We supply drives to builders of machine tools and transfer lines, who fit them to axes that must not drop when power is cut. We need an enclosed AC servo motor with a holding brake.

1. Volume: 5,000 a year.
2. Output: 1.5 kW at 2000 rpm, which is 7.16 N m continuous; 21.6 N m in short peaks; speeds to 3000 rpm. It runs from a 400 V class amplifier that gives three times rated current at peak.
3. The shaft end carries 980 N sideways at its tip, or 490 N of thrust.
4. Mounting: 130 mm square flange, pilot 110 h7 and 3 mm high, four 9 mm holes on a 145 mm circle. Plain shaft, 24 h6, 55 mm long, 50 mm usable.
5. Room: at most 225 mm behind the mounting face and 125 mm above the shaft axis. Mass at most 12.5 kg.
6. Holding: at least 8 N m without power, with at most 0.5 degrees of play. It frees on 24 V DC, plus or minus 10%, and draws at most 1 A.
7. Position: absolute, at least 100,000 steps a turn. Turns are still counted when the power is off. The cabinet gives 5 V, a 3.6 V battery and serial lines.
8. Existing cables must fit: a size 22 receptacle with the eight-pin 22-23 pattern for power and brake, and a size 20 receptacle with the 20-29 pattern for position.
9. Smooth control: rotor inertia at least 20 kg cm2; cogging at most 0.15 N m peak to peak.
10. Surroundings: air to 40 °C, coolant spray and dust, IP65, no fan.

The maker is a motor works with machining, grinding, presswork, winding, moulding, painting and electronics assembly. Outside firms supply castings, forgings, extrusions, springs, gears, heat treatment, plating, rubber and standard parts.

**Design reasoning**

**What the loads ask**

1. The front bearing's centre lies 69.5 mm behind the shaft tip and the rear one's 134.5 mm further back. 980 N at the tip puts 980 x 204 / 134.5 = 1,490 N on the front bearing and 510 N on the rear. The front one must therefore be the larger, and it sits in the flange, close to the load.
2. Without a fan, most heat leaves through the frame and the flange. The stator must sit tight in metal that reaches the outside air.

**Three housing pieces along one axis**

3. A one-piece cast pot would need a core about 110 mm deep. At 1.5 degrees of draft that leaves nearly 3 mm a side to bore away at one end. I use an extruded 6063-T6 frame, 112.5 mm long, between a die-cast front flange and a die-cast brake housing. The frame's bore needs only 1 mm a side.
4. Four M5 tie bolts clamp the three. Peak torque at their 67 mm radius is 21.6 / 0.067 = 320 N. At a joint friction of 0.1 that needs 0.8 kN of clamp a bolt, which an M5 gives easily: about 6 kN even in class 8.8.
5. A brake wholly behind the rear bearing would add up to the magnet's 16.5 mm and use most of the spare length. I make the magnet a ring of 57 mm bore and put it around the bearing's hub.

**Torque, inertia and smooth running**

6. I choose twelve wound teeth and eight surface magnet poles. The stator bore is 80 mm and the stack 74 mm; with 72 mm the peak would be about 21.5 N m, 0.1 short. Core and magnets give about 18 of the rotor's 23 kg cm2. With a 74 mm bore they would fall by (74/80)^4 to about 13, and the total to 18, under the 20 asked.
7. Hinged stator segments would pack more wire but add joints. One punched ring, wound by needle, holds 40 turns of 1.0 mm wire a tooth. That is 4.4 / 0.785 = 5.6 A/mm2 at rating. Hot copper loss is 3 x 4.4² x 0.69 x 1.39 = 56 W.
8. Twelve slots and eight poles cog every 15 degrees. Two magnet rows offset by half of that, 7.5 degrees, cancel the first order. The keyway is punched 3.75 degrees off a pole, so one sheet serves both rows: one pack is turned over.
9. At 3000 rpm each 35 g magnet pulls outward with 0.035 x 0.0366 x 314² = 126 N. Sixteen of them put about 15 MPa into a 0.3 mm glass band. The air gap over it is 0.7 mm.
10. The frame is shrunk 0.1 mm on the stack. Aluminium outgrows steel by 0.0014 mm per kelvin at this diameter, so the grip is gone near 90 °C. Heat-curing epoxy between them carries torque and heat above that.

**Shaft and bearings**

11. The C45 shaft is weakest at the 23.4 mm grinding relief, which ends 51.3 mm from the tip: 50 N m gives 40 MPa in bending, and peak torque adds 9 MPa of shear. The relief lies behind the 50 mm usable, of which it would otherwise take 1.3 mm. The seal's lead-in ends 1.5 mm ahead of the lip, so only 1.7 mm is left for it. It starts at 28.4 mm diameter, and the seal goes on over a mounting sleeve, to be tried.
12. The front 6206 is fixed. A circlip and a keeper ring pass inward thrust to the flange. The rear 6204 slides against a 90 N wave washer, so heat growth does not load the pair.

**Holding without power**

13. Six springs of 75 N press an armature on a lined disc. Two faces at 40 mm mean radius hold 2 x 450 x 0.04 x 0.4 = 14.4 N m. With friction at 0.30 and 0.2 mm of wear, about 10 N m remain.
14. The coil has 670 turns and 29 ohm. Hot and at 21.6 V it has about 360 ampere-turns, which pull roughly 560 N over a gap worn to 0.35 mm, before iron losses. The worn springs push 430 N.
15. The spline has 0.12 mm of backlash at 25.5 mm radius, or 0.27 degrees. The armature's guides have 0.1 mm at 49.5 mm, or 0.12 degrees. The hub key's play comes on top: 0.02 mm at 12.5 mm would be 0.09 degrees.

**Reading position behind a warm motor**

16. A code disc straight on the motor shaft would be simplest. But over the 175 mm from the fixed bearing, 60 K of warming shifts shaft against housing by 0.12 mm, and the reading gap is only 0.3 mm. The encoder therefore has its own spindle in two preloaded 688 bearings and is driven by an Oldham coupling. Moulded leaves in the coupling take up its play.
17. The glass disc and detector resolve 17 bits. A ring magnet and two latches are to count turns on the battery; the latches, their counter and the controller that interpolates and sends the position aren't in the model yet.

**Leads and sealing**

18. Power leads loop inside a cast box, so the receptacle lifts out for soldering. The three phase leads pass a rubber bush to a ring board that joins the coils in star. Brake leads run back through notches in the brake plate and the armature. The encoder harness has slack, so its cover comes off.
19. Four O-rings, three flat gaskets, three bonded seals under the brake's screws and a 30 x 47 x 7 shaft seal close the housing. The box's screws and the four that mount the encoder are set in thread sealant. The earth lug and the box's feet stand on bare pads.

**How the pieces are made**

- Flange, brake housing, connector box and encoder base: die-cast A380, with seats, joints and most holes machined. Bearing and brake seats in the housing are turned in one chucking.
- Stator and rotor sheets: stamped M400-50A, 740,000 of each a year, bonded by their varnish.
- Keeper, balance plates, armature, brake plate and disc carrier: stamped. Brake faces are ground, and the carrier's spline is broached.
- Shaft, brake hub, magnet body, spacers and encoder spindle: turned. The shaft's seal track is hardened and ground.
- Tooth caps in PPS-GF40, coupling in PA6-GF30, encoder cover in PBT-GF30: moulded.
- Bought: bearings, seals, magnets, linings, code disc, receptacles, clips and screws.

**Assembly and service**

1. Stack, insulate, wind and varnish the stator. Shrink the hot frame over it, guided by a dowel, and fit the snap ring.
2. Build and balance the rotor. Fit the flange with its bearing, the shaft seal over a mounting sleeve, then the brake hub and the rear bearing. Slide the rotor in.
3. Build the brake aside with its disc centred on a mandrel. Its spacers are ground to the measured parts.
4. Fit the brake housing with 24 V on the coil, so the disc is free to find the hub's teeth. Tighten the tie bolts.
5. Mount the coupling and the finished encoder, then earth lug, box and power receptacle.

The encoder comes off by four screws, with the brake housing left in place. The brake needs the housing off.

**Check against the brief**

1. 5,000 a year: cast, extruded, stamped and moulded pieces suit it; the hours for winding, matching spacers and centring code discs are still to be worked out.
2. Rated torque: about 7.5 N m at 4.4 A, estimated, to be tested. Peak: about 21.5 x 74 / 72 = 22.1 N m at 13.2 A, estimated, to be tested. 3000 rpm: to be tested; about 319 V generated leaves room under 400 V.
3. Shaft loads: met for strength. The weakest section's 40 MPa becomes about 130 with peak torque and a notch factor of 3; C45 bears about 250 in rotating bending. Thrust: met, 490 N against about 4 kN of clamp on the keeper. Bearing life to be tested.
4. Mounting: met, 130 mm square, pilot 109.98 mm and 3 mm high, four 9 mm holes on 145 mm. Shaft: met, 24 h6 and 55 mm long, with 50 mm usable, end chamfer included. Fitting the seal over its mounting sleeve: to be tried.
5. Length 205.3 mm of 225, over the encoder receptacle's flange; height 111 mm of 125; mass 11 kg of 12.5: met.
6. Holding: met, about 10 N m worn against 8. Play: 0.39 degrees of 0.5 without key and tolerances, so not shown; the fits of key, spline and guides must be set before release. Current: 0.91 A at 26.4 V and 20 °C, 0.99 A at 0 °C; the wire's tolerance can pass 1 A, so the coil needs a least resistance. Release when hot and worn: to be tested.
7. Position: 131,072 steps planned against 100,000, open until the board has its controller and serial driver. Turns without power: open until it has its latches and counter.
8. Receptacles: met, size 22 with eight pins to 22-23 and size 20 with 17 to 20-29.
9. Inertia: met, 23 kg cm2 against 20. Cogging: estimated at 0.13 N m, to be tested.
10. IP65 and running at 40 °C: to be tested.

Still open: the winding has no temperature sensor, so the amplifier must guard it; the buyer must be asked whether its overload trip does. The hot stator relies on epoxy, whose bond must be tested at full heat. Brake spacers are matched to each brake, and the time for it is still to be worked out. The slot liners have little lead-in and some screws stand close to walls: both need a trial build. The round encoder board has no panel rails; its panel must gain them.

design.py (build123d, millimetres) builds the pieces and their assembly, and ends with product, the parts list, where each made piece names the folder of its shop programs. Its other words: bodies: what moves as one, the first standing still; joins: how the copies of a body hold; joints: a tree, each at 0 in the pose drawn; after: joints that move first; loose: taken away before the rest moves; flexible: thin and springy; stops: copies that meet at the end of a range; springs: their two ends; cables: drawn only; order: each copy with the way it comes from, and how far; show: about six seconds of the product at work; stands: false if it is held, hung or bolted down; mounted: what a wall, door or bench holds; in_place: wound, tied or threaded where it sits; carries: the load of its use; yearly: how many are made in a year; spec: the ratings, loads, sizes and flows of such a product; drives: what moves each axis; tools: tool points with their payload. Part 1 of 3:

FILE: design.py
"""AC servo motor with holding brake: 130 mm flange, 1.5 kW, 2000 rpm, 400 V class.

Pieces on the motor's axis are built along their own Z, which points from the shaft end to the encoder, with Y up.
Sizes named ..._AT are stations along that axis, from the flange's mounting face.
"""
import math

from build123d import *


# ---- Outside
SQUARE, CORNER_D, PLATE_T = 130, 165, 12
AXIS_HEIGHT = SQUARE / 2
PILOT_D, PILOT_H = 109.98, 3  # 110 h7 pilot of the 130 mm servo flange
MOUNT_PCD, MOUNT_D = 145, 9
SPOT_D, SPOT_DEEP = 17, 0.3  # spot faces behind the mounting holes, for M8 screws on ISO 7089 washers
FLAT, RECESS_R, EDGE_R = 42.5, 10, 1  # half the width of a flat, and the recessed corners between the flats
NECK_BLEND, HOUSING_DRAFT, HOUSING_EDGE, SEAM = 1, 2, 1.5, 0.6
FRAME_AT, HOUSING_AT, BASE_AT, COVER_AT, END_AT = 17, 129.5, 162, 174, 205
FRAME_L, HOUSING_L, BASE_T, COVER_L = HOUSING_AT - FRAME_AT, BASE_AT - HOUSING_AT, COVER_AT - BASE_AT, END_AT - COVER_AT
GROOVE_W, GROOVE_DEEP, TOP_GROOVES, SIDE_GROOVES = 3, 1.5, (25.5, 31.5, 37.5), (21, 27)
TIE, TIE_HOLE = (-35.5, 57), 5.5  # the first of four M5 tie bolts, set like a pinwheel
STOCK, DRAFT, CORE_DRAFT, LEAD_IN = 0.5, 1.5, 2, 0.5  # machining stock and draft of the die castings, chamfers

# ---- Joints of the housing
FRAME_BORE, FRAME_CORE, SPIGOT_D, SPIGOT_L, SPIGOT_BORE = 122, 120, 121.96, 5, 116
CORD, GLAND_DEEP, GLAND_W, GLAND_FROM = 1.5, 1.15, 2, 1.6  # O-rings squeezed by 23%
COVER_CORD, COVER_GLAND_DEEP, COVER_GLAND_W, COVER_GLAND_FROM = 2, 1.6, 2.65, 1.3  # a thicker one in the moulded cover, squeezed by 20%
GASKET_T, GASKET_GAP = 1, 0.8  # flat gaskets, free and squeezed
GLUE_LINE = 0.05
LOBE_POCKET = ((17, 62.4), (39.3, 50.5), (39.3, 62.4))  # cores in the corner lobes of the castings; pins: place, diameter
FLANGE_PINS, HOUSING_PINS, NECK_PIN = [((-22, 60.5), 4.4), ((-28.5, 59), 4.4)], [((-25, 60.1), 5.2)], (-38.6, 50.6)

# ---- Stator
SHEET, SHEETS, STACK_AT = 0.5, 148, 38
STACK_L = SHEET * SHEETS
STACK_END = STACK_AT + STACK_L
TEETH, STATOR_D, STATOR_BORE = 12, 122.1, 80  # the frame is shrunk on over heat-curing epoxy, which carries torque and heat where a hot frame slackens
TOOTH_PITCH = 360 / TEETH
TOOTH_W, SHOE_TIP, SHOE_BACK, SLOT_BOTTOM, SLOT_OPEN, SLOT_R = 11, 41, 43, 53, 3, 0.5
NOTCH_R, NOTCH_DEEP = 6, 2.2  # behind each tooth but the dowel's; the one at the top clears the tips of screws
DOWEL, DOWEL_FIT, DOWEL_PLAY = (4, 8), 0.02, 0.1  # a dowel, flush in the frame, guides the stack in by a slot behind one tooth
DOWEL_FOOT = SQUARE / 2 - DOWEL[1]
STOP_GROOVE, STOP_RING = (123.6, 1.6), (3, 1.5, 24)  # a snap ring behind the stack: its groove's diameter and width; its section, and its gap in degrees
LINER_T, LINER_PLAY, LINER_OUT, LINER_SLIT = 0.25, 0.03, 2.8, 0.4  # each slot's liner stands out of both ends of the stack: 3 mm of creepage to the iron
SADDLE_T, CHEEK_T, CHEEK_W, CHEEK_H, INNER_CHEEK_H = 3.8, 1.6, 19, 9.5, 10.3
PEG_R, PEG_D, PEG_L = 55, 2, 3  # it locates an insulator on its tooth
COIL_IN, COIL_OUT, COIL_BUILD, COIL_R, WIRE_D = 43.5, 52.5, (4.5, 5.5), 1, 1  # the coils leave a lane of 2.6 for the winding needle
COIL_CORE = TOOTH_W + 2 * (LINER_T + GLUE_LINE)
COIL_END_R, COIL_END_Y, COIL_END_H = 50, 5, 12  # the two wire ends of a coil
RING_D, RING_BORE, RING_T, RING_AT = 113, 86.9, 1.6, STACK_END + CHEEK_H  # the winding board lies on the outer cheeks, and the inner ones centre it
COIL_HOLE, FEED_HOLE, FEED_R = 1.3, 1.5, 53.5

# ---- Rotor
POLES, SKEW, CORE_D, CORE_BORE, RIB_W, RIB_H = 8, 7.5, 68, 36.05, 2.6, 1
MAGNET_D, MAGNET_ARC, BAND_T = 78, 40, 0.3  # the skew cancels the cogging's first order, and the arc its second
MAGNET_L = STACK_L / 2 - 2 * GLUE_LINE  # a magnet goes in between a balance plate and the other pack's ribs
BALANCE_D, BALANCE_T, BALANCE_BORE = 72, 3, 35.92
ROTOR_KEY, BRAKE_KEY = (10, 8, 70, 5, 3.3), (6, 6, 14, 3.5, 2.8)  # DIN 6885: width, height, length, depth in shaft and hub

# ---- Shaft and bearings
OUT_D, OUT_L, OUT_USABLE = 23.99, 55, 50  # 24 h6
FRONT_BEARING, REAR_BEARING, SMALL_BEARING = (30, 62, 16), (20, 47, 14), (8, 16, 5)  # 6206, 6204, 688
SEAT_FIT = 0.01  # journals k5, housings H7
SEAL, SEAL_AT = (30, 47, 7), -2.5
TRACK_D, TRACK_LEAD = SEAL[0] - 0.1, (28.4, 1.7)  # the seal's track, DIN 3760 30 h11, which the front bearing passes without touching it; its lead-in: from, length; the seal goes on over a mounting sleeve
FRONT_BEARING_AT, HUB_AT, REAR_BEARING_AT, TONGUE_AT = 6.5, 123, 142, 157
KEEPER_AT = FRONT_BEARING_AT + FRONT_BEARING[2]
COLLAR_D, CORE_SEAT_D, HUB_SEAT_D, TAIL_D = 39, 36, 24.99, 14
RELIEF_W, RELIEF_DEEP = 1.3, 0.3
FRONT_CLIP, HUB_CLIP = (28.6, 1.6, 1.5, 3.5, 5), (23.9, 1.3, 1.2, 3, 4.4)  # DIN 471: groove diameter and width, thickness, back, lugs
WAVE = (39.2, 46.6, 0.6, 2.2)  # bore, outside, sheet, working height; 3.5 high when free
KEEPER_D, KEEPER_BORE, KEEPER_T, KEEPER_PCD = 91, 55, 4, 74
KEEPER_TAP, KEEPER_POCKET = (4, 3.3, 9, 11), 7.5  # blind holes: size, core, thread, depth; how far their bosses are cored from the front
KEEPER_NIP = 0.3  # the outer ring stands so far out of its seat, for the keeper to clamp
TONGUE_W, TONGUE_H, COUPLING_D, COUPLING_WEB, COUPLING_PLAY = 4, 5.5, 16, 1.5, 0.4
LEAF_T, LEAF_TIP, LEAF_PRESS, LEAF_RELIEF, LEAF_R = 1, 0.8, 0.2, 0.3, 0.4  # one jaw of each slot is a tapered leaf, drawn as moulded: it holds the tongue on the other, without backlash

# ---- Brake
BRAKE_D, BRAKE_BORE, BRAKE_AT, BRAKE_L, BRAKE_GAP = 111.95, 57, 139, 16.5, 0.15  # at 120 C and 21.6 V the coil still lifts the armature over a gap worn to 0.35
BRAKE_SEAT = BRAKE_AT + BRAKE_L - HOUSING_AT  # in the housing
WINDING_IN, WINDING_OUT, WINDING_DEEP = 35, 45, 12.5
DISC_D, DISC_T, LINING_BORE, LINING_T = 90, 2, 70, 1
ARMATURE_D, ARMATURE_T, BRAKE_PLATE_D, BRAKE_PLATE_T = 110, 3.8, 112, 3.8
ARMATURE_AT = BRAKE_AT - BRAKE_GAP - ARMATURE_T
DISC_AT = ARMATURE_AT - LINING_T - DISC_T
BRAKE_PLATE_AT = DISC_AT - LINING_T - BRAKE_PLATE_T
MODULE, SPLINES, BACKLASH, HUB_L, HUB_BORE, HUB_LEAD = 1.5, 34, 0.12, 16, 25.02, 1.5  # the disc's spline passes over the rear bearing
SPACER_CIRCLE, SPACER_ANGLES, SPRING_CIRCLE, SPRING_COUNT = 49.5, (30, 150, 270), 50.5, 6
SPACER_D, SPACER_BORE, SPACER_L = 7.9, 4.3, BRAKE_AT - BRAKE_PLATE_AT - BRAKE_PLATE_T
GUIDE_W = SPACER_D + 0.1  # the armature's milled notches; with the spline they leave 0.4 degrees of backlash
SPRING_D, SPRING_WIRE, SPRING_COILS, SPRING_FITTED, SPRING_FREE, POCKET_D = 8, 1.3, 6, 13.5, 18.2, 8.5  # 75 N each
LEAD_ANGLE, LEAD_W, LEAD_DEEP, LEAD_R, LEAD_END = 90, 6, 8, 52, 56
BRAKE_SCREW_R, BRAKE_SCREW_ANGLES = 51, (15, 165, 255)
BRAKE_DOWEL_ANGLE, BRAKE_DOWEL_IN = 75, 5  # a dowel in the brake's back clocks it in the housing
SEAL_WASHER = (5.7, 10, 1)  # bonded seal M5

# ---- Encoder
OCTAGON, OCTAGON_FLAT = 43, 27  # half sizes of the bright plate and of the cover's flange
BASE_SCREW, COVER_SCREW, COVER_SCREW_SUNK = (-27.5, 34.5), (-38, 17.5), 0.5
COVER_D, COVER_FLANGE_T, COVER_WALL, COVER_BORE, COVER_DRAFT, COVER_BLEND = 79.5, 7.5, 2.8, 73, 1, 1.2
TOWER_W, TOWER_L, TOWER_TOP, NOTCH_W = 38.6, 37.5, 58.3, 8
INSERT_D, INSERT_L, FLANGE_WALL = 4, 5, 2.2
BASE_PILOT_D, BASE_PILOT_L, BASE_SPIGOT_L = 38, 3.5, 5
SMALL_BEARING_Z, SMALL_SPACE, BOARD_Z = 11, 4, 29.5  # over the underside of the plate; the room between the two bearings
SMALL_WAVE = (12.8, 15.6, 0.2, 0.9)  # it spreads the outer rings with 20 N, so the spindle has no play
INNER_SPACER, OUTER_SPACER = (8.05, 10, SMALL_SPACE), (13, 15.9, SMALL_SPACE - SMALL_WAVE[3])  # bore, outside, length
BASE_HUB_Z = SMALL_BEARING_Z + 2 * SMALL_BEARING[2] + SMALL_SPACE
CODE_D, CODE_T, CODE_BORE, TRACK_R = 48, 1, 14, 21
DETECTOR, READ_GAP = (5, 5, 0.9), 0.3  # the detector, and the air between its reticle and the disc's tracks
CODE_Z = BOARD_Z - DETECTOR[2] - READ_GAP - CODE_T
CODE_HUB_D, CODE_HUB_L, CODE_HUB_CAP = 26, 9, 2.5
TURN_MAGNET, TURN_SENSOR_R = (10, 15, 5), 12.5  # bore, outside, length; two latches on the board count its turns
LENS, LENS_Z = (6, 1.5, 2.46, 8.4), 24  # collimator: diameter, rim, middle, focus behind its flat side
LAMP_CAN, LAMP_CHIP, LAMP_PIN = (5.4, 4.7, 2.7), 1.1, 2  # TO-46: flange, can, height; height of its chip; length of its pins
LAMP_Z = LENS_Z - LENS[3] - LAMP_CHIP
LAMP_D, LAMP_SLOT_W, LAMP_SLOT_L, LAMP_SLOT_Z, LAMP_POST_Z = 5.5, 2.5, 6, 10.5, 25
BOARD_D, BOARD_BORE, BOARD_T, BOARD_SCREW_R, BOARD_ANGLES = 68, 18, 1.6, 30, (30, 150, 270)
BOARD_DOWEL, BOARD_DOWEL_IN, BOARD_DOWEL_HOLE, BOARD_DOWEL_R, BOARD_DOWEL_ANGLES = (2.5, 6), 4, 2.55, 31, (205, 355)  # they set the detector on the tracks
SOCKET_Y, SOCKET_SIZE, SOCKET_PITCH, LAMP_PADS = 19, (13.25, 4.05, 4.25), 1.25, (-28.5, 1.27)  # JST GH, 8 ways
COUPLING_AT, COUPLING_L = TONGUE_AT + COUPLING_PLAY, 2 * TONGUE_H + COUPLING_WEB
ENCODER_SHAFT_AT = COUPLING_AT + COUPLING_L + COUPLING_PLAY - TONGUE_H

# ---- Connectors: MIL-DTL-5015 box receptacles
POWER_AT, SIGNAL_AT = 104, END_AT - TOWER_L / 2
POWER_SHELL = dict(square=41.3, holes=31.75, thread=34.9, back=29)  # size 22, 1 3/8-18 UNEF
SIGNAL_SHELL = dict(square=38.1, holes=29.36, thread=31.75, back=26)  # size 20, 1 1/4-18 UNEF
SHELL_FLANGE_T, SHELL_H, SHELL_BACK_L, INSERT_FACE, CUP_L, SHELL_PITCH = 3.2, 22.4, 7, 8, 3, 25.4 / 18
POWER_PIN, SIGNAL_PIN = (2.4, 19.5), (1.6, 15.5)  # diameter, height of the tip
BOX_H, BOX_WALL, BOX_COLUMN_R, BOX_BROW = 22, 3.5, 3.8, 2.2
BOX_ROWS = ((0, 22, 22.6, -30, -33), (11, 21.6, 22.3, -28.8, -31.7), (22.5, 21.2, 22, -25.5, -28.2))  # z, half width, back, front corners, front
BOX_Z = AXIS_HEIGHT + GASKET_GAP
POWER_Z, SIGNAL_Z = BOX_Z + BOX_H + GASKET_GAP, TOWER_TOP + GASKET_GAP  # undersides of the receptacles, over the axis
WINDOW_AT, WINDOW_L, WINDOW_W, WINDOW_R = 114, 17, 20, 4.5  # the leads' way through the frame
BUSH_WALL, BUSH_LIP, BUSH_DEEP = 1, 0.7, 3.6
BOX_FOOT, BOX_FOOT_D = (9.3, 17.1), 2.8  # four faced feet on bare pads of the frame earth the box and set its gasket's squeeze
EARTH_Y, LUG_ANGLE, LUG_T = 14.4, 235, 0.75
PAD_DEEP, FOOT_PAD_D, LUG_PAD_W, LUG_PAD_L = 0.3, 4, 9, 8  # the earth pads are milled, and masked for painting
PAD_Z, FOOT_H = AXIS_HEIGHT - PAD_DEEP, GASKET_GAP + PAD_DEEP
SEMS = {3: (0.5, 6.4, 0.5, 5.5, 0.8), 4: (0.7, 8, 0.8, 7, 0.9), 5: (0.8, 10, 1, 8.8, 1.2)}  # pitch; plain and spring washer: diameter, thickness

# ---- Packing
SLEEVE_T, SLEEVE_L, RUBBER_AT, RUBBER_W, RUBBER_T = 0.2, 56, -33, 9, 2

UP = (Align.CENTER, Align.CENTER, Align.MIN)
DOWN = (Align.CENTER, Align.CENTER, Align.MAX)


def polar(radius, angle):
    return radius * math.cos(math.radians(angle)), radius * math.sin(math.radians(angle))


def turn_point(point, angle):
    c, s = polar(1, angle)
    return point[0] * c - point[1] * s, point[0] * s + point[1] * c


def four(point):
    return [turn_point(point, 90 * k) for k in range(4)]


def square(side):
    return four((side / 2, side / 2))


def slope(angle):
    return math.tan(math.radians(angle))


TIES, BASE_SCREWS, COVER_SCREWS = four(TIE), four(BASE_SCREW), four(COVER_SCREW)
MOUNTS, KEEPER_SCREWS = four(polar(MOUNT_PCD / 2, 45)), four(polar(KEEPER_PCD / 2, 45))
BRAKE_SCREWS = [polar(BRAKE_SCREW_R, a) for a in BRAKE_SCREW_ANGLES]
SPACERS = [polar(SPACER_CIRCLE, a) for a in SPACER_ANGLES]
SPRINGS = [polar(SPRING_CIRCLE, k * 360 / SPRING_COUNT) for k in range(SPRING_COUNT)]
BRAKE_DOWEL = polar(BRAKE_SCREW_R, BRAKE_DOWEL_ANGLE)
BOARD_SCREWS, BOARD_DOWELS = [polar(BOARD_SCREW_R, a) for a in BOARD_ANGLES], [polar(BOARD_DOWEL_R, a) for a in BOARD_DOWEL_ANGLES]
BOX_FEET = [(along * BOX_FOOT[0], across * BOX_FOOT[1]) for along in (1, -1) for across in (1, -1)]
DOWEL_Y = -POWER_SHELL["holes"] / 2
TOOTH_ANGLES = [90 + (k - 0.5) * TOOTH_PITCH for k in range(TEETH)]
COIL_ENDS = [[turn_point((COIL_END_R, way * COIL_END_Y), a) for way in (-1, 1)] for a in TOOTH_ANGLES]  # start and finish
FEEDS = [polar(FEED_R, a - TOOTH_PITCH / 2) for a in TOOTH_ANGLES[:3]]  # where the leads enter the winding board, before the first coil of each phase
POWER_PINS = dict(zip("ABCDEFGH", [*(polar(8.5, -90 + (k + 0.5) * 360 / 7) for k in range(7)), (0, 0)]))  # insert 22-23
SIGNAL_PINS = dict(zip("ABCDEFGHJKLMNPRST", [*(polar(9, -75 + 30 * k) for k in range(12)), *(polar(4.2, -90 + 72 * k) for k in range(5))]))  # insert 20-29


def section(*points):
    """A half section of (radius, z) points, to revolve about Z."""
    with BuildSketch(Plane.XZ) as sketch:
        Polygon(*points, align=None)
    return sketch.sketch


def inside(profile):
    """The room between a turned profile and the axis."""
    return section((0, profile[0][1]), *profile, (0, profile[-1][1]))


def beyond(profile, z):
    """The room between a faced profile and the plane z."""
    return section((profile[0][0], z), *profile, (profile[-1][0], z))


def band(r0, r1, z0, z1):
    return section((r0, z0), (r1, z0), (r1, z1), (r0, z1))


def drilled(d, depth):
    """A blind hole down from z = 0, with the drill's point."""
    return section((0, 0), (d / 2, 0), (d / 2, -depth), (0, -depth - d / 2 / slope(70)))


def tapped(size, core, thread, depth):
    """A blind tapped hole down from z = 0."""
    with BuildPart() as hole:
        revolve(drilled(core, depth), Axis.Z)
        Cylinder(size / 2, thread, align=DOWN)
    return hole.part


def dowel_hole(d, held):
    """A blind hole down from z = 0, reamed for a dowel that is pressed in by so much."""
    return tapped(d - DOWEL_FIT, d - 0.2, held + 0.5, held + 1.5)


def body_outline(z=0, less=0, blend=0):
    """The square with recessed corners that neck, frame and brake housing share: smaller all round by less, its recesses filled by blend."""
    half, recess = SQUARE / 2 - less, less - blend
    with BuildSketch(Plane.XY.offset(z)) as outline:
        Rectangle(2 * half, 2 * half)
        with GridLocations(SQUARE, SQUARE, 2, 2):
            RectangleRounded(SQUARE - 2 * (FLAT - recess), SQUARE - 2 * (FLAT - recess), RECESS_R + recess, mode=Mode.SUBTRACT)
        fillet([v for v in outline.vertices() if max(abs(v.X), abs(v.Y)) > half - 0.01], EDGE_R)
    return outline.sketch


def lobe_pockets(z, pins):
    with BuildSketch(Plane.XY.offset(z)) as pockets:
        with PolarLocations(0, 4):
            Polygon(*LOBE_POCKET, align=None)
        fillet(pockets.vertices(), 1.4)
        for at, d in pins:
            with Locations(*four(at)):
                Circle(d / 2)
    return pockets.sketch


def octagon(less=0):
    with BuildSketch() as outline:
        Rectangle(2 * (OCTAGON - less), 2 * (OCTAGON - less))
        chamfer(outline.vertices(), OCTAGON - OCTAGON_FLAT - less * (1 - slope(22.5)))
        fillet(outline.vertices(), 2)
    return outline.sketch


def octagon_pocket(wall, ring, screws, boss, depth, draft):
    # the room between the octagon's wall, a ring about the axis and the bosses of screws
    lean = depth * slope(draft)
    with BuildPart() as pocket:
        extrude(octagon(wall), amount=depth, taper=draft)
        Cone(ring, ring + lean, depth, align=UP, mode=Mode.SUBTRACT)
        with Locations(*screws):
            Cone(boss, boss + lean, depth, align=UP, mode=Mode.SUBTRACT)
    return pocket.part


# ======== Housing

FLANGE_FRONT = [(SEAL[1] / 2 - 2, -PILOT_H), (PILOT_D / 2 - LEAD_IN, -PILOT_H), (PILOT_D / 2, LEAD_IN - PILOT_H), (PILOT_D / 2, 0), (CORNER_D / 2 + 1, 0)]
FLANGE_SEAL_SEAT = [(SEAL[1] / 2 + 0.3, -PILOT_H), (SEAL[1] / 2, 1 - PILOT_H), (SEAL[1] / 2, SEAL_AT + SEAL[2]), (20, SEAL_AT + SEAL[2])]
FLANGE_BACK = [(SPIGOT_BORE / 2 - 1, FRAME_AT + SPIGOT_L), (SPIGOT_D / 2 - LEAD_IN, FRAME_AT + SPIGOT_L), (SPIGOT_D / 2, FRAME_AT + SPIGOT_L - LEAD_IN),
               (SPIGOT_D / 2, FRAME_AT), (CORNER_D / 2 - 3, FRAME_AT)]
FLANGE_SEAT_R = (FRONT_BEARING[1] + SEAT_FIT) / 2
FLANGE_BEARING_SEAT = [(FLANGE_SEAT_R + LEAD_IN + KEEPER_NIP, KEEPER_AT), (FLANGE_SEAT_R, KEEPER_AT - KEEPER_NIP - LEAD_IN), (FLANGE_SEAT_R, FRONT_BEARING_AT), (KEEPER_BORE / 2, FRONT_BEARING_AT),
                       (KEEPER_BORE / 2 - 0.5, FRONT_BEARING_AT - 0.5), (21.5, FRONT_BEARING_AT - 0.5), (21.5, SEAL_AT + SEAL[2] - 1)]
FLANGE_HUB_FACE = [(FLANGE_SEAT_R - 2, KEEPER_AT - KEEPER_NIP), (KEEPER_D / 2 + 2, KEEPER_AT - KEEPER_NIP)]
FLANGE_FLOOR = 3


def ear_pockets(z, wider=0):
    with BuildSketch(Plane.XY.offset(z)) as pockets:
        for k, at in enumerate(MOUNTS):
            SlotArc(Edge.make_circle(8.6, Plane((*at, 0)), 140 + 90 * k, 310 + 90 * k), 3.2 + wider)
    return pockets.sketch


def make_front_flange(machined=True):
    top = KEEPER_AT - KEEPER_NIP + STOCK
    with BuildPart() as flange:
        with BuildSketch(Plane.XY.offset(PLATE_T)) as plate:
            Rectangle(SQUARE, SQUARE)
            Circle(CORNER_D / 2, mode=Mode.INTERSECT)
            fillet(plate.vertices(), 3)
        extrude(amount=-PLATE_T - STOCK, taper=DRAFT)
        neck = ((0, NECK_BLEND), (0.3 * NECK_BLEND, 0.3 * NECK_BLEND), (NECK_BLEND, 0), (FRAME_AT - PLATE_T + STOCK, 0))
        loft([body_outline(PLATE_T + z, z * slope(DRAFT), blend) for z, blend in neck], ruled=True)
        # pilot, spigot and the shallow dish in the front face
        revolve(inside([(PILOT_D / 2 + 0.4, -PILOT_H - STOCK), (PILOT_D / 2 + 0.6, 0), (SPIGOT_D / 2 + 0.6, FRAME_AT), (SPIGOT_D / 2 + 0.4, FRAME_AT + SPIGOT_L + STOCK)]), Axis.Z)
        revolve(section((27.5, -4), (50.5, -4), (49, -1), (29, -1)), Axis.Z, mode=Mode.SUBTRACT)
        # cored from behind: bearing hub, keeper bosses and eight ribs
        revolve(inside([(SPIGOT_BORE / 2 - 2.2, FLANGE_FLOOR), (SPIGOT_BORE / 2 - 0.7, FLANGE_FLOOR + 1.5), (SPIGOT_BORE / 2, top)]), Axis.Z, mode=Mode.SUBTRACT)
        revolve(inside([(37.2, FLANGE_FLOOR), (35.7, FLANGE_FLOOR + 1.5), (35, top)]), Axis.Z)
        with BuildSketch(Plane.XY.offset(FLANGE_FLOOR - 1)):
            with Locations(*KEEPER_SCREWS):
                Circle(5.7)
        extrude(amount=top - FLANGE_FLOOR + 1, taper=CORE_DRAFT)
        with BuildSketch(Plane.XY.offset(FLANGE_FLOOR - 1)):
            with PolarLocations(46, 8):
                Rectangle(26, 3.8)
        extrude(amount=PLATE_T + 2, taper=CORE_DRAFT)
        extrude(lobe_pockets(FRAME_AT + STOCK, FLANGE_PINS), amount=FLANGE_FLOOR + 1 - FRAME_AT - STOCK, taper=CORE_DRAFT, mode=Mode.SUBTRACT)
        with Locations(*[(x, y, FRAME_AT + STOCK) for x, y in four(NECK_PIN)]):
            Cone(1.3, 1.5, 6.5, align=DOWN, mode=Mode.SUBTRACT)
        # cored from the front: a pocket in each ear, mounting holes and tie bolt holes
        extrude(ear_pockets(-STOCK), amount=PLATE_T - 2.2, taper=CORE_DRAFT, mode=Mode.SUBTRACT)
        for places, d, length in ((MOUNTS, MOUNT_D - 0.6, PLATE_T + STOCK), (TIES, 4, FRAME_AT + 2 * STOCK)):
            with Locations(*[(x, y, -STOCK) for x, y in places]):
                Cone(d / 2, d / 2 - 0.35, length, align=UP, mode=Mode.SUBTRACT)
        with Locations(*[(x, y, top) for x, y in KEEPER_SCREWS]):
            Cone(1.2, 1.5, KEEPER_TAP[2], align=DOWN, mode=Mode.SUBTRACT)
        with Locations(*[(x, y, KEEPER_POCKET) for x, y in KEEPER_SCREWS]):
            Cone(3, 2.7, KEEPER_POCKET + 1.5, align=DOWN, mode=Mode.SUBTRACT)
        revolve(inside([(23.2, -4), (22.8, 4), (21, 4), (20.8, 5.2), (21, 6.5), (26.5, 6.5), (27, 7), (30.2, 7), (30.7, top)]), Axis.Z, mode=Mode.SUBTRACT)
        if machined:
            revolve(beyond(FLANGE_FRONT, -5), Axis.Z, mode=Mode.SUBTRACT)
            revolve(beyond(FLANGE_BACK, top + 1), Axis.Z, mode=Mode.SUBTRACT)
            revolve(beyond(FLANGE_HUB_FACE, top + 1), Axis.Z, mode=Mode.SUBTRACT)
            revolve(inside(FLANGE_SEAL_SEAT[:-1]), Axis.Z, mode=Mode.SUBTRACT)
            revolve(inside(FLANGE_BEARING_SEAT), Axis.Z, mode=Mode.SUBTRACT)
            revolve(band(FRAME_BORE / 2 - GLAND_DEEP, FRAME_BORE / 2, FRAME_AT + GLAND_FROM, FRAME_AT + GLAND_FROM + GLAND_W), Axis.Z, mode=Mode.SUBTRACT)
            with Locations(*MOUNTS):
                Hole(MOUNT_D / 2)
            with Locations(*[(x, y, PLATE_T - SPOT_DEEP) for x, y in MOUNTS]):
                Cylinder(SPOT_D / 2, FRAME_AT, align=UP, mode=Mode.SUBTRACT)
            with Locations(*TIES):
                Hole(5 / 2)
            with Locations(*[(x, y, KEEPER_AT - KEEPER_NIP) for x, y in KEEPER_SCREWS]):
                add(tapped(*KEEPER_TAP), mode=Mode.SUBTRACT)
    return flange.part


def frame_profile():
    # the extruded section
    with BuildSketch() as profile:
        add(body_outline())
        with Locations(*[(way * x, side * SQUARE / 2) for x in TOP_GROOVES for way in (1, -1) for side in (1, -1)]):
            RectangleRounded(GROOVE_W, 2 * GROOVE_DEEP, 0.5, mode=Mode.SUBTRACT)
        with Locations(*[(side * SQUARE / 2, way * y) for y in SIDE_GROOVES for way in (1, -1) for side in (1, -1)]):
            RectangleRounded(2 * GROOVE_DEEP, GROOVE_W, 0.5, mode=Mode.SUBTRACT)
        fillet([v for v in profile.vertices() if max(abs(v.X), abs(v.Y)) > SQUARE / 2 - 0.01 and min(abs(v.X), abs(v.Y)) < FLAT - 2 * EDGE_R], 0.4)
        Circle(FRAME_CORE / 2, mode=Mode.SUBTRACT)
        with Locations(*TIES, *four((-TIE[0], TIE[1]))):
            Circle(TIE_HOLE / 2 + 0.25, mode=Mode.SUBTRACT)
    return profile.sketch


FRAME_FRONT_SEAT = [(FRAME_BORE / 2 + 0.4, 0), (FRAME_BORE / 2, 1), (FRAME_BORE / 2, SPIGOT_L + 1), (FRAME_CORE / 2 - 1, SPIGOT_L + 1)]
FRAME_STATOR_SEAT = [(FRAME_BORE / 2 + 0.4, FRAME_L), (FRAME_BORE / 2, FRAME_L - 1), (FRAME_BORE / 2, STACK_AT - FRAME_AT), (FRAME_CORE / 2 - 1, STACK_AT - FRAME_AT)]
FRAME_TOP = Plane((0, SQUARE / 2, -FRAME_AT), x_dir=(0, 0, 1), z_dir=(0, 1, 0))  # x: stations, y: across
BOX_SCREWS = [(POWER_AT + x, y) for x, y in square(POWER_SHELL["holes"])]


def seam_edge():
    """What is broken off the frame's rear edge, where it meets the brake housing."""
    with BuildPart() as edge:
        with Locations((0, 0, FRAME_L - SEAM - 0.2)):
            Box(2 * SQUARE, 2 * SQUARE, 2 * SEAM, align=UP)
        extrude(body_outline(FRAME_L - SEAM - 0.2, less=-0.2), amount=SEAM + 0.3, taper=45, mode=Mode.SUBTRACT)
    return edge.part


def make_frame():
    with BuildPart() as frame:
        extrude(frame_profile(), amount=FRAME_L)
        add(seam_edge(), mode=Mode.SUBTRACT)
        revolve(inside(FRAME_FRONT_SEAT[:-1]), Axis.Z, mode=Mode.SUBTRACT)
        revolve(inside(FRAME_STATOR_SEAT[:-1]), Axis.Z, mode=Mode.SUBTRACT)
        revolve(band(FRAME_CORE / 2, STOP_GROOVE[0] / 2, STACK_END - FRAME_AT, STACK_END - FRAME_AT + STOP_GROOVE[1]), Axis.Z, mode=Mode.SUBTRACT)
        with BuildSketch(FRAME_TOP):
            with Locations((WINDOW_AT, 0)):
                RectangleRounded(WINDOW_L, WINDOW_W, WINDOW_R)
            with Locations(*BOX_SCREWS):
                Circle(3 / 2)
            with Locations((POWER_AT, EARTH_Y)):
                Circle(4 / 2)
            with Locations((POWER_AT, DOWEL_Y)):
                Circle((DOWEL[0] - DOWEL_FIT) / 2)
        extrude(amount=-10, mode=Mode.SUBTRACT)
        with BuildSketch(FRAME_TOP):  # bare pads for the earth lug and the box's feet
            with Locations(Location((POWER_AT, EARTH_Y), LUG_ANGLE)):
                SlotCenterPoint((LUG_PAD_L / 2, 0), (0, 0), LUG_PAD_W)
            with Locations(*[(POWER_AT + x, y) for x, y in BOX_FEET]):
                Circle(FOOT_PAD_D / 2)
        extrude(amount=-PAD_DEEP, mode=Mode.SUBTRACT)
    return frame.part


def make_lead_bush():
    # it lines the frame's window; z = 0 lies on the frame's top
    with BuildPart() as bush:
        with BuildSketch():
            RectangleRounded(WINDOW_L + 2 * BUSH_LIP, WINDOW_W + 2 * BUSH_LIP, WINDOW_R + BUSH_LIP)
        extrude(amount=BUSH_WALL)
        with BuildSketch():
            RectangleRounded(WINDOW_L - 2 * GLUE_LINE, WINDOW_W - 2 * GLUE_LINE, WINDOW_R)
        extrude(amount=-BUSH_DEEP, taper=1)
        with BuildSketch(Plane.XY.offset(BUSH_WALL)):
            RectangleRounded(WINDOW_L - 2 * BUSH_WALL, WINDOW_W - 2 * BUSH_WALL, WINDOW_R - BUSH_WALL)
        extrude(amount=-BUSH_WALL - BUSH_DEEP, taper=1, mode=Mode.SUBTRACT)
        fillet(bush.faces().sort_by(Axis.Z)[-1].inner_wires()[0].edges(), 0.6)
    return bush.part


HOUSING_HUB_Z, HOUSING_FLOOR = REAR_BEARING_AT - HOUSING_AT, HOUSING_L - 3.5
HOUSING_SEAT_R, HOUSING_SHOULDER = (REAR_BEARING[1] + SEAT_FIT) / 2, HOUSING_HUB_Z + REAR_BEARING[2] + WAVE[3]
HOUSING_FRONT = [(SPIGOT_BORE / 2 - 1, -SPIGOT_L), (SPIGOT_D / 2 - LEAD_IN, -SPIGOT_L), (SPIGOT_D / 2, LEAD_IN - SPIGOT_L), (SPIGOT_D / 2, 0), (CORNER_D / 2 - 3, 0)]
HOUSING_BRAKE_SEAT = [(56.6, BRAKE_SEAT - 3.6), (56, BRAKE_SEAT - 3), (56, BRAKE_SEAT), (45, BRAKE_SEAT)]
HOUSING_BEARING_SEAT = [(29, HOUSING_HUB_Z), (HOUSING_SEAT_R + LEAD_IN, HOUSING_HUB_Z), (HOUSING_SEAT_R, HOUSING_HUB_Z + LEAD_IN), (HOUSING_SEAT_R, HOUSING_SHOULDER),
                        (BASE_PILOT_D / 2, HOUSING_SHOULDER), (BASE_PILOT_D / 2, HOUSING_L + 1)]
HOUSING_GLAND = [(BASE_PILOT_D / 2 + GLAND_W, HOUSING_L), (BASE_PILOT_D / 2 + GLAND_W, HOUSING_L - GLAND_DEEP), (BASE_PILOT_D / 2 - 1, HOUSING_L - GLAND_DEEP)]


def make_brake_housing(machined=True):
    back = HOUSING_L + STOCK
    with BuildPart() as housing:
        rows = ((-STOCK, 0), (HOUSING_L - HOUSING_EDGE, 0), (HOUSING_L - 0.4 * HOUSING_EDGE, 0.2 * HOUSING_EDGE), (back, HOUSING_EDGE))
        loft([body_outline(z, (z + STOCK) * slope(HOUSING_DRAFT) + edge) for z, edge in rows], ruled=True)
        # spigot, room for the brake, bearing hub and ribbed bosses
        revolve(inside([(SPIGOT_D / 2 + 0.4, -SPIGOT_L - STOCK), (SPIGOT_D / 2 + 0.6, 0)]), Axis.Z)
        revolve(inside([(SPIGOT_BORE / 2 + 0.2, -SPIGOT_L - STOCK), (57.5, HOUSING_FLOOR - 1), (56.5, HOUSING_FLOOR)]), Axis.Z, mode=Mode.SUBTRACT)
        with BuildSketch(Plane.XY.offset(HOUSING_FLOOR)):
            with PolarLocations(57.3, 4):
                RectangleRounded(4.4, 8, 1)
        extrude(amount=BRAKE_SEAT - 3.3 - HOUSING_FLOOR, taper=3)
        with BuildSketch(Plane.XY.offset(HOUSING_FLOOR)):
            for angle in (*BRAKE_SCREW_ANGLES, BRAKE_DOWEL_ANGLE):
                SlotCenterPoint(polar(BRAKE_SCREW_R + 2, angle), polar(BRAKE_SCREW_R, angle), 10.6)
        extrude(amount=BRAKE_SEAT - STOCK - HOUSING_FLOOR, taper=5)
        revolve(inside([(27.4, HOUSING_HUB_Z - STOCK), (28, HOUSING_FLOOR - 1.5), (29.5, HOUSING_FLOOR)]), Axis.Z)
        with BuildSketch(Plane.XY.offset(HOUSING_FLOOR)):
            with Locations(*BASE_SCREWS):
                Circle(4.7)
            with PolarLocations(35, 4, math.degrees(math.atan2(BASE_SCREW[1], BASE_SCREW[0]))):
                Rectangle(18, 3.4)
        extrude(amount=BRAKE_SEAT + 0.5 - HOUSING_FLOOR, taper=6)
        extrude(lobe_pockets(-STOCK, HOUSING_PINS), amount=BRAKE_SEAT + STOCK, taper=CORE_DRAFT, mode=Mode.SUBTRACT)
        with Locations(*[(x, y, -STOCK) for x, y in TIES]):
            Cone(TIE_HOLE / 2 + 1.1, TIE_HOLE / 2 + 0.1, back + STOCK, align=UP, mode=Mode.SUBTRACT)
        with Locations(*[(x, y, back) for x, y in BRAKE_SCREWS]):
            Cone(2.6, 2.3, back - BRAKE_SEAT + STOCK, align=DOWN, mode=Mode.SUBTRACT)
        with Locations((*BRAKE_DOWEL, BRAKE_SEAT - STOCK)):
            Cone(DOWEL[0] / 2 + 0.3, DOWEL[0] / 2 + 0.1, DOWEL[1] - BRAKE_DOWEL_IN + 2 * STOCK, align=UP, mode=Mode.SUBTRACT)
        revolve(inside([(23.2, HOUSING_HUB_Z - 1), (22.7, HOUSING_SHOULDER - STOCK), (18.6, HOUSING_SHOULDER - STOCK), (18.3, back)]), Axis.Z, mode=Mode.SUBTRACT)
        if machined:
            revolve(beyond(HOUSING_FRONT, -SPIGOT_L - 1), Axis.Z, mode=Mode.SUBTRACT)
            revolve(beyond(HOUSING_BRAKE_SEAT, BRAKE_SEAT - 4), Axis.Z, mode=Mode.SUBTRACT)
            revolve(inside([(29, 0), *HOUSING_BEARING_SEAT]), Axis.Z, mode=Mode.SUBTRACT)
            revolve(inside([(CORNER_D / 2, back + 1), (CORNER_D / 2, HOUSING_L), *HOUSING_GLAND[:-1]]), Axis.Z, mode=Mode.SUBTRACT)
            revolve(band(FRAME_BORE / 2 - GLAND_DEEP, FRAME_BORE / 2, -GLAND_FROM - GLAND_W, -GLAND_FROM), Axis.Z, mode=Mode.SUBTRACT)
            with Locations(*BRAKE_SCREWS):
                Hole(5.5 / 2)
            with Locations(*BASE_SCREWS):
                Hole(4 / 2)
    return housing.part


def box_outline(z, half, back, corner, front):
    """The connector box in plan: a bowed front toward the shaft."""
    with BuildSketch(Plane.XY.offset(z)) as outline:
        with BuildLine():
            Polyline((corner, -half), (back, -half), (back, half), (corner, half))
            ThreePointArc((corner, half), (front, 0), (corner, -half))
        make_face()
        fillet(outline.vertices().filter_by_position(Axis.X, -SQUARE, 0), 2.5)
        fillet(outline.vertices().filter_by_position(Axis.X, 0, SQUARE), 1.2)
    return outline.sketch


def box_room(column, z=0):
    # the box's inside in plan at the height z, between its four screw columns
    lean = z * slope(2.5)
    half, at, front, column = BOX_ROWS[0][1] - 3.2 - lean, POWER_SHELL["holes"] / 2, lean - 25.5, column + lean
    with BuildSketch(Plane.XY.offset(z)) as room:
        with BuildLine():
            Polyline((front, -half), (half + 0.5, -half), (half + 0.5, half), (front, half))
            ThreePointArc((front, half), (front - 2, 0), (front, -half))
        make_face()
        with Locations(*[(-at, way * (at + column)) for way in (1, -1)]):
            RectangleRounded(2 * column, 4 * column, column - 0.5, mode=Mode.SUBTRACT)
        with Locations(*[(at + column, way * (at + column)) for way in (1, -1)]):
            RectangleRounded(4 * column, 4 * column, column - 0.5, mode=Mode.SUBTRACT)
        fillet([v for v in room.vertices() if abs(v.Y) > half - 0.01 or v.X > half + 0.49], 1.5)
    return room.sketch


def make_connector_box(machined=True):
    with BuildPart() as box:
        loft([box_outline(*row) for row in BOX_ROWS])
        fillet(box.faces().sort_by(Axis.Z)[-1].edges().sort_by(Axis.X)[0], BOX_BROW)
        loft([box_room(BOX_COLUMN_R, z) for z in (0, BOX_H - BOX_WALL)], ruled=True, mode=Mode.SUBTRACT)
        fillet(box.edges().filter_by_position(Axis.Z, BOX_H - BOX_WALL - 0.01, BOX_H - BOX_WALL + 0.01), 0.8)
        with BuildSketch():  # four ribs with the feet
            with GridLocations(2 * BOX_FOOT[0] + 1.4, 2 * BOX_FOOT[1] + 0.8, 2, 2):
                RectangleRounded(5, 4.4, 1)
        extrude(amount=BOX_H - BOX_WALL + 0.5, taper=-DRAFT)
        with Locations(*BOX_FEET):
            Cone(BOX_FOOT_D / 2 - 0.1, BOX_FOOT_D / 2, FOOT_H + STOCK, align=DOWN)
        revolve(inside([(POWER_SHELL["back"] / 2 + 0.7, BOX_H - BOX_WALL), (POWER_SHELL["back"] / 2 + 0.3, BOX_H + STOCK)]), Axis.Z, mode=Mode.SUBTRACT)
        with Locations(*square(POWER_SHELL["holes"])):
            Cone(4.6 / 2, 3.4 / 2, BOX_H + STOCK, align=UP, mode=Mode.SUBTRACT)
        if machined:
            split(bisect_by=Plane.XY.offset(BOX_H), keep=Keep.BOTTOM)
            split(bisect_by=Plane.XY.offset(-FOOT_H), keep=Keep.TOP)
    return box.part


def make_box_gasket():
    with BuildPart() as gasket:
        with BuildSketch():
            add(box_outline(*BOX_ROWS[0]))
            add(box_room(BOX_COLUMN_R + 1), mode=Mode.SUBTRACT)
            with Locations(*square(POWER_SHELL["holes"])):
                Circle(3.4 / 2, mode=Mode.SUBTRACT)
        extrude(amount=GASKET_T)
    return gasket.part


def make_bearing_keeper():
    with BuildPart() as keeper:
        Cylinder(KEEPER_D / 2, KEEPER_T, align=UP)
        Hole(KEEPER_BORE / 2)
        with Locations(*KEEPER_SCREWS):
            Hole(4.5 / 2)
    return keeper.part


# ======== Stator

def slot_side():
    """The corners of a slot's one side, from its mouth to the middle of its bottom; the slot's middle lies on X."""
    half = TOOTH_PITCH / 2
    tip = (SHOE_TIP, SHOE_TIP * slope(half) - SLOT_OPEN / 2 / polar(1, half)[0])
    corners = [tip, (SHOE_BACK, TOOTH_W / 2), (SLOT_BOTTOM, TOOTH_W / 2), (SLOT_BOTTOM, SLOT_BOTTOM * slope(half))]
    return [(STATOR_BORE / 2 - 1, -SLOT_OPEN / 2), *(turn_point(p, -half) for p in corners)]


def both_sides(side):
    return [*side, *((x, -y) for x, y in side[-2::-1])]


def make_stator_lamination():
    with BuildSketch() as slot:
        Polygon(*both_sides(slot_side()), align=None)
        fillet(slot.vertices().filter_by_position(Axis.X, SHOE_BACK + 2, STATOR_D), SLOT_R)
    with BuildPart() as lamination:
        with BuildSketch():
            Circle(STATOR_D / 2)
            Circle(STATOR_BORE / 2, mode=Mode.SUBTRACT)
            with PolarLocations(0, TEETH):
                add(slot.sketch, mode=Mode.SUBTRACT)
            with Locations(*[polar(FRAME_BORE / 2 - NOTCH_DEEP + NOTCH_R, a) for a in TOOTH_ANGLES if a != TOOTH_ANGLES[1]]):
                Circle(NOTCH_R, mode=Mode.SUBTRACT)
            with Locations((DOWEL_Y, DOWEL_FOOT - 0.6)):
                RectangleRounded(DOWEL[0] + DOWEL_PLAY, DOWEL[1], SLOT_R, align=(Align.CENTER, Align.MIN), mode=Mode.SUBTRACT)
            with PolarLocations(PEG_R, TEETH, TOOTH_ANGLES[0]):
                Circle(PEG_D / 2 + 0.05, mode=Mode.SUBTRACT)
        extrude(amount=SHEET)
    return lamination.part


def make_slot_liner():
    """One unbroken strip lines the whole slot; its lips are folded shut behind the slot's mouth after winding."""
    with BuildSketch() as room:
        Polygon(*both_sides(slot_side()[1:]), align=None)
        fillet(room.vertices(), SLOT_R)
    with BuildPart() as liner:
        with BuildSketch():
            add(offset(room.sketch, -LINER_PLAY, mode=Mode.PRIVATE))
            add(offset(room.sketch, -LINER_PLAY - LINER_T, mode=Mode.PRIVATE), mode=Mode.SUBTRACT)
            Rectangle(2 * COIL_IN, LINER_SLIT, mode=Mode.SUBTRACT)
        extrude(amount=STACK_L + 2 * LINER_OUT)
    return liner.part


def make_tooth_insulator():
    """The end cap of the tooth along X, flush with its outline, so that the liners run on beside it; z = 0 lies on the stack's face."""
    tip, root = (turn_point(p, TOOTH_PITCH / 2) for p in slot_side()[1:3])
    shoe = [(SHOE_BACK - CHEEK_T, root[1] - 0.4), (tip[0] - 1.2, tip[1] - 1.1), (tip[0] + 0.2, tip[1] - 0.4), root]
    middle, long = (SHOE_BACK + SLOT_BOTTOM) / 2, SLOT_BOTTOM - SHOE_BACK
    with BuildPart() as cap:
        with BuildSketch(Plane.YZ.offset(middle)):  # the saddle
            saddle = Trapezoid(TOOTH_W - 0.1, SADDLE_T, 89, align=(Align.CENTER, Align.MIN))
            fillet(saddle.vertices().group_by(Axis.Y)[-1], COIL_R)
        extrude(amount=(long + CHEEK_T) / 2, both=True)
        with BuildSketch():  # the inner cheek
            Polygon(*((x, -y) for x, y in shoe), *shoe[::-1], align=None)
        extrude(amount=INNER_CHEEK_H, taper=0.7)
        with BuildSketch():  # the outer cheek
            with Locations((SLOT_BOTTOM + CHEEK_T / 2, 0)):
                RectangleRounded(CHEEK_T, CHEEK_W, 0.5)
        extrude(amount=CHEEK_H, taper=0.7)
        with BuildSketch():  # the foot with the peg
            with Locations((PEG_R, 0)):
                RectangleRounded(PEG_D + 1.2, 5, 0.8)
        extrude(amount=CHEEK_T, taper=1)
        with Locations((PEG_R, 0)):
            Cone(PEG_D / 2 - 0.15, PEG_D / 2, PEG_L, align=DOWN)
        with BuildSketch():
            with Locations((middle, 0)):
                RectangleRounded(long - 0.2, TOOTH_W - 2 * CHEEK_T, 0.8)
        extrude(amount=SADDLE_T - CHEEK_T, taper=1, mode=Mode.SUBTRACT)
    return cap.part


def make_coil():
    """40 turns round the tooth along X, with z = 0 on the stack's front face; start and finish stand out behind."""
    # the turns are drawn as one block
    long = STACK_L + 2 * SADDLE_T
    with BuildPart() as coil:
        for x, build in zip((COIL_IN, COIL_OUT), COIL_BUILD):
            with BuildSketch(Plane.YZ.offset(x)):
                with Locations((0, STACK_L / 2)):
                    RectangleRounded(COIL_CORE + 2 * build, long + 2 * build, COIL_R + build)
        loft(ruled=True)
        with BuildSketch(Plane.YZ):
            with Locations((0, STACK_L / 2)):
                RectangleRounded(COIL_CORE, long, COIL_R)
        extrude(amount=STATOR_D, mode=Mode.SUBTRACT)
        with Locations(*[(COIL_END_R, way * COIL_END_Y, STACK_L + COIL_END_H) for way in (1, -1)]):
            Cylinder(WIRE_D / 2, 5, align=DOWN)
    return coil.part


def make_winding_board():
    """Its buried tracks join the coils in star; the coil ends and the three leads are soldered into it."""
    with BuildPart() as board:
        Cylinder(RING_D / 2, RING_T, align=UP)
        Hole(RING_BORE / 2)
        with Locations(*[end for ends in COIL_ENDS for end in ends]):
            Hole(COIL_HOLE / 2)
        with Locations(*FEEDS):
            Hole(FEED_HOLE / 2)
    return board.part


def make_stop_ring():
    wide, thick, gap = STOP_RING
    with BuildPart() as ring:
        revolve(band(STOP_GROOVE[0] / 2 - wide, STOP_GROOVE[0] / 2, 0, thick), Axis.Z, 360 - gap)
    return ring.part


# ======== Rotor

FRONT_SEAT_D, REAR_SEAT_D, SMALL_SEAT_D = FRONT_BEARING[0] + SEAT_FIT, REAR_BEARING[0] + SEAT_FIT, SMALL_BEARING[0] + SEAT_FIT / 2
CORE_SEAT_AT, CORE_SEAT_END = STACK_AT - BALANCE_T, STACK_END + BALANCE_T + 1.5
# the shaft's steps: diameter, from, to
SHAFT_STEPS = [(OUT_D, -OUT_L, OUT_USABLE - OUT_L + RELIEF_W), (TRACK_D, OUT_USABLE - OUT_L + RELIEF_W, FRONT_BEARING_AT), (FRONT_SEAT_D, FRONT_BEARING_AT, KEEPER_AT), (COLLAR_D, KEEPER_AT, CORE_SEAT_AT),
               (CORE_SEAT_D, CORE_SEAT_AT, CORE_SEAT_END), (31, CORE_SEAT_END, HUB_AT), (HUB_SEAT_D, HUB_AT, REAR_BEARING_AT), (REAR_SEAT_D, REAR_BEARING_AT, REAR_BEARING_AT + REAR_BEARING[2] + 1),
               (TAIL_D, REAR_BEARING_AT + REAR_BEARING[2] + 1, TONGUE_AT + TONGUE_H)]
# its grooves, for two circlips and for the grinding wheel: diameter, from, width
SHAFT_GROOVES = [(FRONT_CLIP[0], FRONT_BEARING_AT - FRONT_CLIP[1], FRONT_CLIP[1]), (HUB_CLIP[0], HUB_AT + HUB_L, HUB_CLIP[1]),
                 *((round(d, 1) - 2 * RELIEF_DEEP, to - RELIEF_W, RELIEF_W) for d, _, to in (SHAFT_STEPS[0], SHAFT_STEPS[2])),
                 *((round(d, 1) - 2 * RELIEF_DEEP, start, RELIEF_W) for d, start, _ in (SHAFT_STEPS[4], SHAFT_STEPS[6], SHAFT_STEPS[7]))]

SHAFT_KEYS = [(ROTOR_KEY, CORE_SEAT_D, STACK_AT + STACK_L / 2), (BRAKE_KEY, HUB_SEAT_D, HUB_AT + HUB_L / 2)]  # key, seat, middle
CENTRE_HOLES = (5, 2.5)


def shaft_profile():
    """(radius, z) from the output end to the tail, with a lead-in on each step."""
    points = []
    for d, start, to in SHAFT_STEPS:
        r, (mouth, long) = d / 2, {TRACK_D: TRACK_LEAD, FRONT_SEAT_D: (TRACK_D, LEAD_IN)}.get(d, (d - 2 * LEAD_IN, LEAD_IN))
        points += [(mouth / 2, start), (r, start + long)] if start <= KEEPER_AT else [(r, start)]
        points += [(r, to - LEAD_IN), (r - LEAD_IN, to)] if to > KEEPER_AT else [(r, to)]
    return list(dict.fromkeys(points))


def keyway_plane(key, seat, middle):
    return Plane((0, seat / 2 - key[3], middle), x_dir=(0, 0, 1), z_dir=(0, 1, 0))


def make_shaft():
    end = TONGUE_AT + TONGUE_H
    with BuildPart() as shaft:
        revolve(inside(shaft_profile()), Axis.Z)
        for d, start, width in SHAFT_GROOVES:
            revolve(band(d / 2, COLLAR_D, start, start + width), Axis.Z, mode=Mode.SUBTRACT)
        for d, z, way in zip(CENTRE_HOLES, (-OUT_L, end), (1, -1)):
            revolve(section((0, z), (d / 2, z), (0, z + way * d / 2 / slope(30))), Axis.Z, mode=Mode.SUBTRACT)
        for key, seat, middle in SHAFT_KEYS:
            with BuildSketch(keyway_plane(key, seat, middle)):
                SlotOverall(key[2], key[0])
            extrude(amount=key[1], mode=Mode.SUBTRACT)
        with Locations(*[(way * (TONGUE_W + TAIL_D) / 2, 0, TONGUE_AT) for way in (1, -1)]):
            Box(TAIL_D, 2 * TAIL_D, TONGUE_H, align=UP, mode=Mode.SUBTRACT)
    return shaft.part


def make_rotor_lamination():
    # the keyway lies half the skew off a pole, so the half of the stack that is turned over carries the offset row
    with BuildPart() as lamination:
        with BuildSketch():
            Circle(CORE_D / 2)
            with PolarLocations(CORE_D / 2, POLES, 180 / POLES + SKEW / 2):
                RectangleRounded(2 * RIB_H, RIB_W, 0.3)
            Circle(CORE_BORE / 2, mode=Mode.SUBTRACT)
            with Locations((0, CORE_SEAT_D / 2)):
                RectangleRounded(ROTOR_KEY[0] + 0.04, 2 * ROTOR_KEY[4], 0.3, mode=Mode.SUBTRACT)
        extrude(amount=SHEET)
    return lamination.part


def make_magnet():
    with BuildPart() as magnet:
        revolve(band(CORE_D / 2 + GLUE_LINE, MAGNET_D / 2, 0, MAGNET_L), Axis.Z, MAGNET_ARC)
    return magnet.part


def make_tube(bore, outside, length):
    with BuildPart() as tube:
        revolve(band(bore / 2, outside / 2, 0, length), Axis.Z)
    return tube.part


def make_balance_plate():
    with BuildPart() as plate:
        Cylinder(BALANCE_D / 2, BALANCE_T, align=UP)
        revolve(inside([(BALANCE_BORE / 2 + 0.3, 0), (BALANCE_BORE / 2, 0.3), (BALANCE_BORE / 2, BALANCE_T)]), Axis.Z, mode=Mode.SUBTRACT)
    return plate.part


# ======== Brake

BRAKE_TAPS = dict(front=(4, 3.3, 9.5, 12), back=(5, 4.2, 10, 12.5))  # size, core, thread, depth
POCKET_DEEP, POLE_EDGE = SPRING_FITTED - BRAKE_GAP, 0.2


def make_brake_body():
    """The magnet body; its pole face lies on z = 0."""
    with BuildPart() as body:
        Cylinder(BRAKE_D / 2, BRAKE_L, align=UP)
        Hole(BRAKE_BORE / 2)
        chamfer(body.edges().filter_by(GeomType.CIRCLE).group_by(Axis.Z)[-1], LEAD_IN)
        chamfer(body.edges().filter_by(GeomType.CIRCLE).group_by(Axis.Z)[0], POLE_EDGE)
        revolve(band(WINDING_IN, WINDING_OUT, 0, WINDING_DEEP), Axis.Z, mode=Mode.SUBTRACT)
        with Locations(*SPRINGS):
            Cylinder(POCKET_D / 2, POCKET_DEEP, align=UP, mode=Mode.SUBTRACT)
        with PolarLocations(WINDING_OUT - 2, 1, LEAD_ANGLE):
            Box(LEAD_END + 2 - WINDING_OUT, LEAD_W, LEAD_DEEP, align=(Align.MIN, Align.CENTER, Align.MIN), mode=Mode.SUBTRACT)
        with Locations(*[Location((x, y, 0), (180, 0, 0)) for x, y in SPACERS]):
            add(tapped(*BRAKE_TAPS["front"]), mode=Mode.SUBTRACT)
        with Locations(*[(x, y, BRAKE_L) for x, y in BRAKE_SCREWS]):
            add(tapped(*BRAKE_TAPS["back"]), mode=Mode.SUBTRACT)
        with Locations((*BRAKE_DOWEL, BRAKE_L)):
            add(dowel_hole(DOWEL[0], BRAKE_DOWEL_IN), mode=Mode.SUBTRACT)
    return body.part


def rim_notch(radius, width):
    """A notch along X with a round end about the radius."""
    with BuildSketch() as notch:
        SlotCenterPoint((radius + 10, 0), (radius, 0), width)
    return notch.sketch


def make_armature(guide=GUIDE_W):
    with BuildPart() as armature:
        with BuildSketch():
            Circle(ARMATURE_D / 2)
            Circle(BRAKE_BORE / 2, mode=Mode.SUBTRACT)
            for angle in SPACER_ANGLES:
                add(rim_notch(SPACER_CIRCLE, guide), rotation=angle, mode=Mode.SUBTRACT)
            add(rim_notch(LEAD_R - 1, LEAD_W), rotation=LEAD_ANGLE, mode=Mode.SUBTRACT)
        extrude(amount=ARMATURE_T)
    return armature.part


def make_brake_plate():
    with BuildPart() as plate:
        with BuildSketch():
            Circle(BRAKE_PLATE_D / 2)
            Circle(BRAKE_BORE / 2, mode=Mode.SUBTRACT)
            add(rim_notch(LEAD_R - 1, LEAD_W), rotation=LEAD_ANGLE, mode=Mode.SUBTRACT)
        extrude(amount=BRAKE_PLATE_T)
        with Locations(*[Location((x, y, 0), (180, 0, 0)) for x, y in SPACERS]):
            CounterSinkHole(4.5 / 2, 9 / 2, counter_sink_angle=90)
    return plate.part


def spline_outline(root, tip, thinner):
    """Involute teeth of 20 degrees, one of them on X."""
    pitch = MODULE * SPLINES / 2
    base = polar(pitch, 20)[0]
    involute = lambda r: math.sqrt(max(r * r / base**2 - 1, 0)) - math.acos(min(base / r, 1))
    half = lambda r: math.degrees((math.pi * MODULE / 2 - thinner) / 2 / pitch + involute(pitch) - involute(r))
    radii, step = (root, (root + tip) / 2, tip), 360 / SPLINES
    with BuildSketch() as outline:
        with BuildLine():
            for at in (k * step for k in range(SPLINES)):
                ThreePointArc(*(polar(r, at - half(r)) for r in radii))
                ThreePointArc(*(polar(tip, at + way * half(tip)) for way in (-1, 0, 1)))
                ThreePointArc(*(polar(r, at + half(r)) for r in radii[::-1]))
                ThreePointArc(polar(root, at + half(root)), polar(root, at + step / 2), polar(root, at + step - half(root)))
        make_face()
    return outline.sketch


HUB_D = MODULE * (SPLINES + 2)
DISC_BORE, DISC_ROOT = HUB_D - 3.2 * MODULE, HUB_D + 0.5 * MODULE


def make_brake_hub():
    with BuildPart() as hub:
        extrude(spline_outline(HUB_D / 2 - 2.25 * MODULE, HUB_D / 2, BACKLASH), amount=HUB_L)
        revolve(inside([(HUB_D / 2 - 0.8, 0), (HUB_D / 2 + 0.2, 1), (HUB_D / 2 + 0.2, HUB_L - HUB_LEAD - 0.2), (HUB_D / 2 - HUB_LEAD, HUB_L)]), Axis.Z, mode=Mode.INTERSECT)
        revolve(inside([(HUB_BORE / 2 + LEAD_IN, 0), (HUB_BORE / 2, LEAD_IN), (HUB_BORE / 2, HUB_L)]), Axis.Z, mode=Mode.SUBTRACT)
        Box(HUB_BORE / 2 + BRAKE_KEY[4], BRAKE_KEY[0], HUB_L, align=(Align.MIN, Align.CENTER, Align.MIN), mode=Mode.SUBTRACT)
    return hub.part


def make_friction_disc():
    """The steel carrier; a lining is bonded to each side, and the two are ground parallel on it."""
    with BuildPart() as disc:
        Cylinder(DISC_D / 2, DISC_T, align=UP)
        extrude(spline_outline(DISC_BORE / 2, DISC_ROOT / 2, 0), amount=DISC_T, mode=Mode.SUBTRACT)
    return disc.part


def make_brake_spacer():
    with BuildPart() as spacer:
        Cylinder(SPACER_D / 2, SPACER_L, align=UP)
        chamfer(spacer.edges().filter_by(GeomType.CIRCLE).sort_by(Axis.Z)[-1], 0.3)
        Hole(SPACER_BORE / 2)
    return spacer.part


def make_brake_spring():
    # drawn as the tube that its coils fill
    return make_tube(SPRING_D - 2 * SPRING_WIRE, SPRING_D, SPRING_FITTED)


# ======== Encoder

BASE_PILOT_R, BASE_SPIGOT_R, BASE_SPIGOT_Z = BASE_PILOT_D / 2 - 0.02, COVER_BORE / 2 - 0.32, BASE_T + BASE_SPIGOT_L
BASE_FRONT = [(9, -BASE_PILOT_L), (BASE_PILOT_R - LEAD_IN, -BASE_PILOT_L), (BASE_PILOT_R, LEAD_IN - BASE_PILOT_L), (BASE_PILOT_R, 0), (OCTAGON + 9, 0)]
BASE_BACK = [(BASE_SPIGOT_R - 1.5, BASE_SPIGOT_Z + 1.5), (BASE_SPIGOT_R, BASE_SPIGOT_Z), (BASE_SPIGOT_R, BASE_T), (OCTAGON + 9, BASE_T)]
BASE_SEAT_R = SMALL_BEARING[1] / 2 + 0.015  # the outer rings settle under the wave washer, and are bonded so
BASE_BEARING_SEAT = [(BASE_SEAT_R + 0.3, BASE_HUB_Z + STOCK), (BASE_SEAT_R, BASE_HUB_Z), (BASE_SEAT_R, SMALL_BEARING_Z), (6.75, SMALL_BEARING_Z), (6.75, SMALL_BEARING_Z - 3)]
BASE_GLAND = (COVER_BORE / 2 - COVER_GLAND_DEEP, BASE_T + COVER_GLAND_FROM, BASE_T + COVER_GLAND_FROM + COVER_GLAND_W)  # radius, from, to
COVER_SINK_D = 6.8 + 2 * COVER_SCREW_SUNK
BASE_FLOOR, BOARD_TAP, LENS_SEAT_D = 3.5, (3, 2.5, 7.5, 9.5), LENS[0] + GLUE_LINE
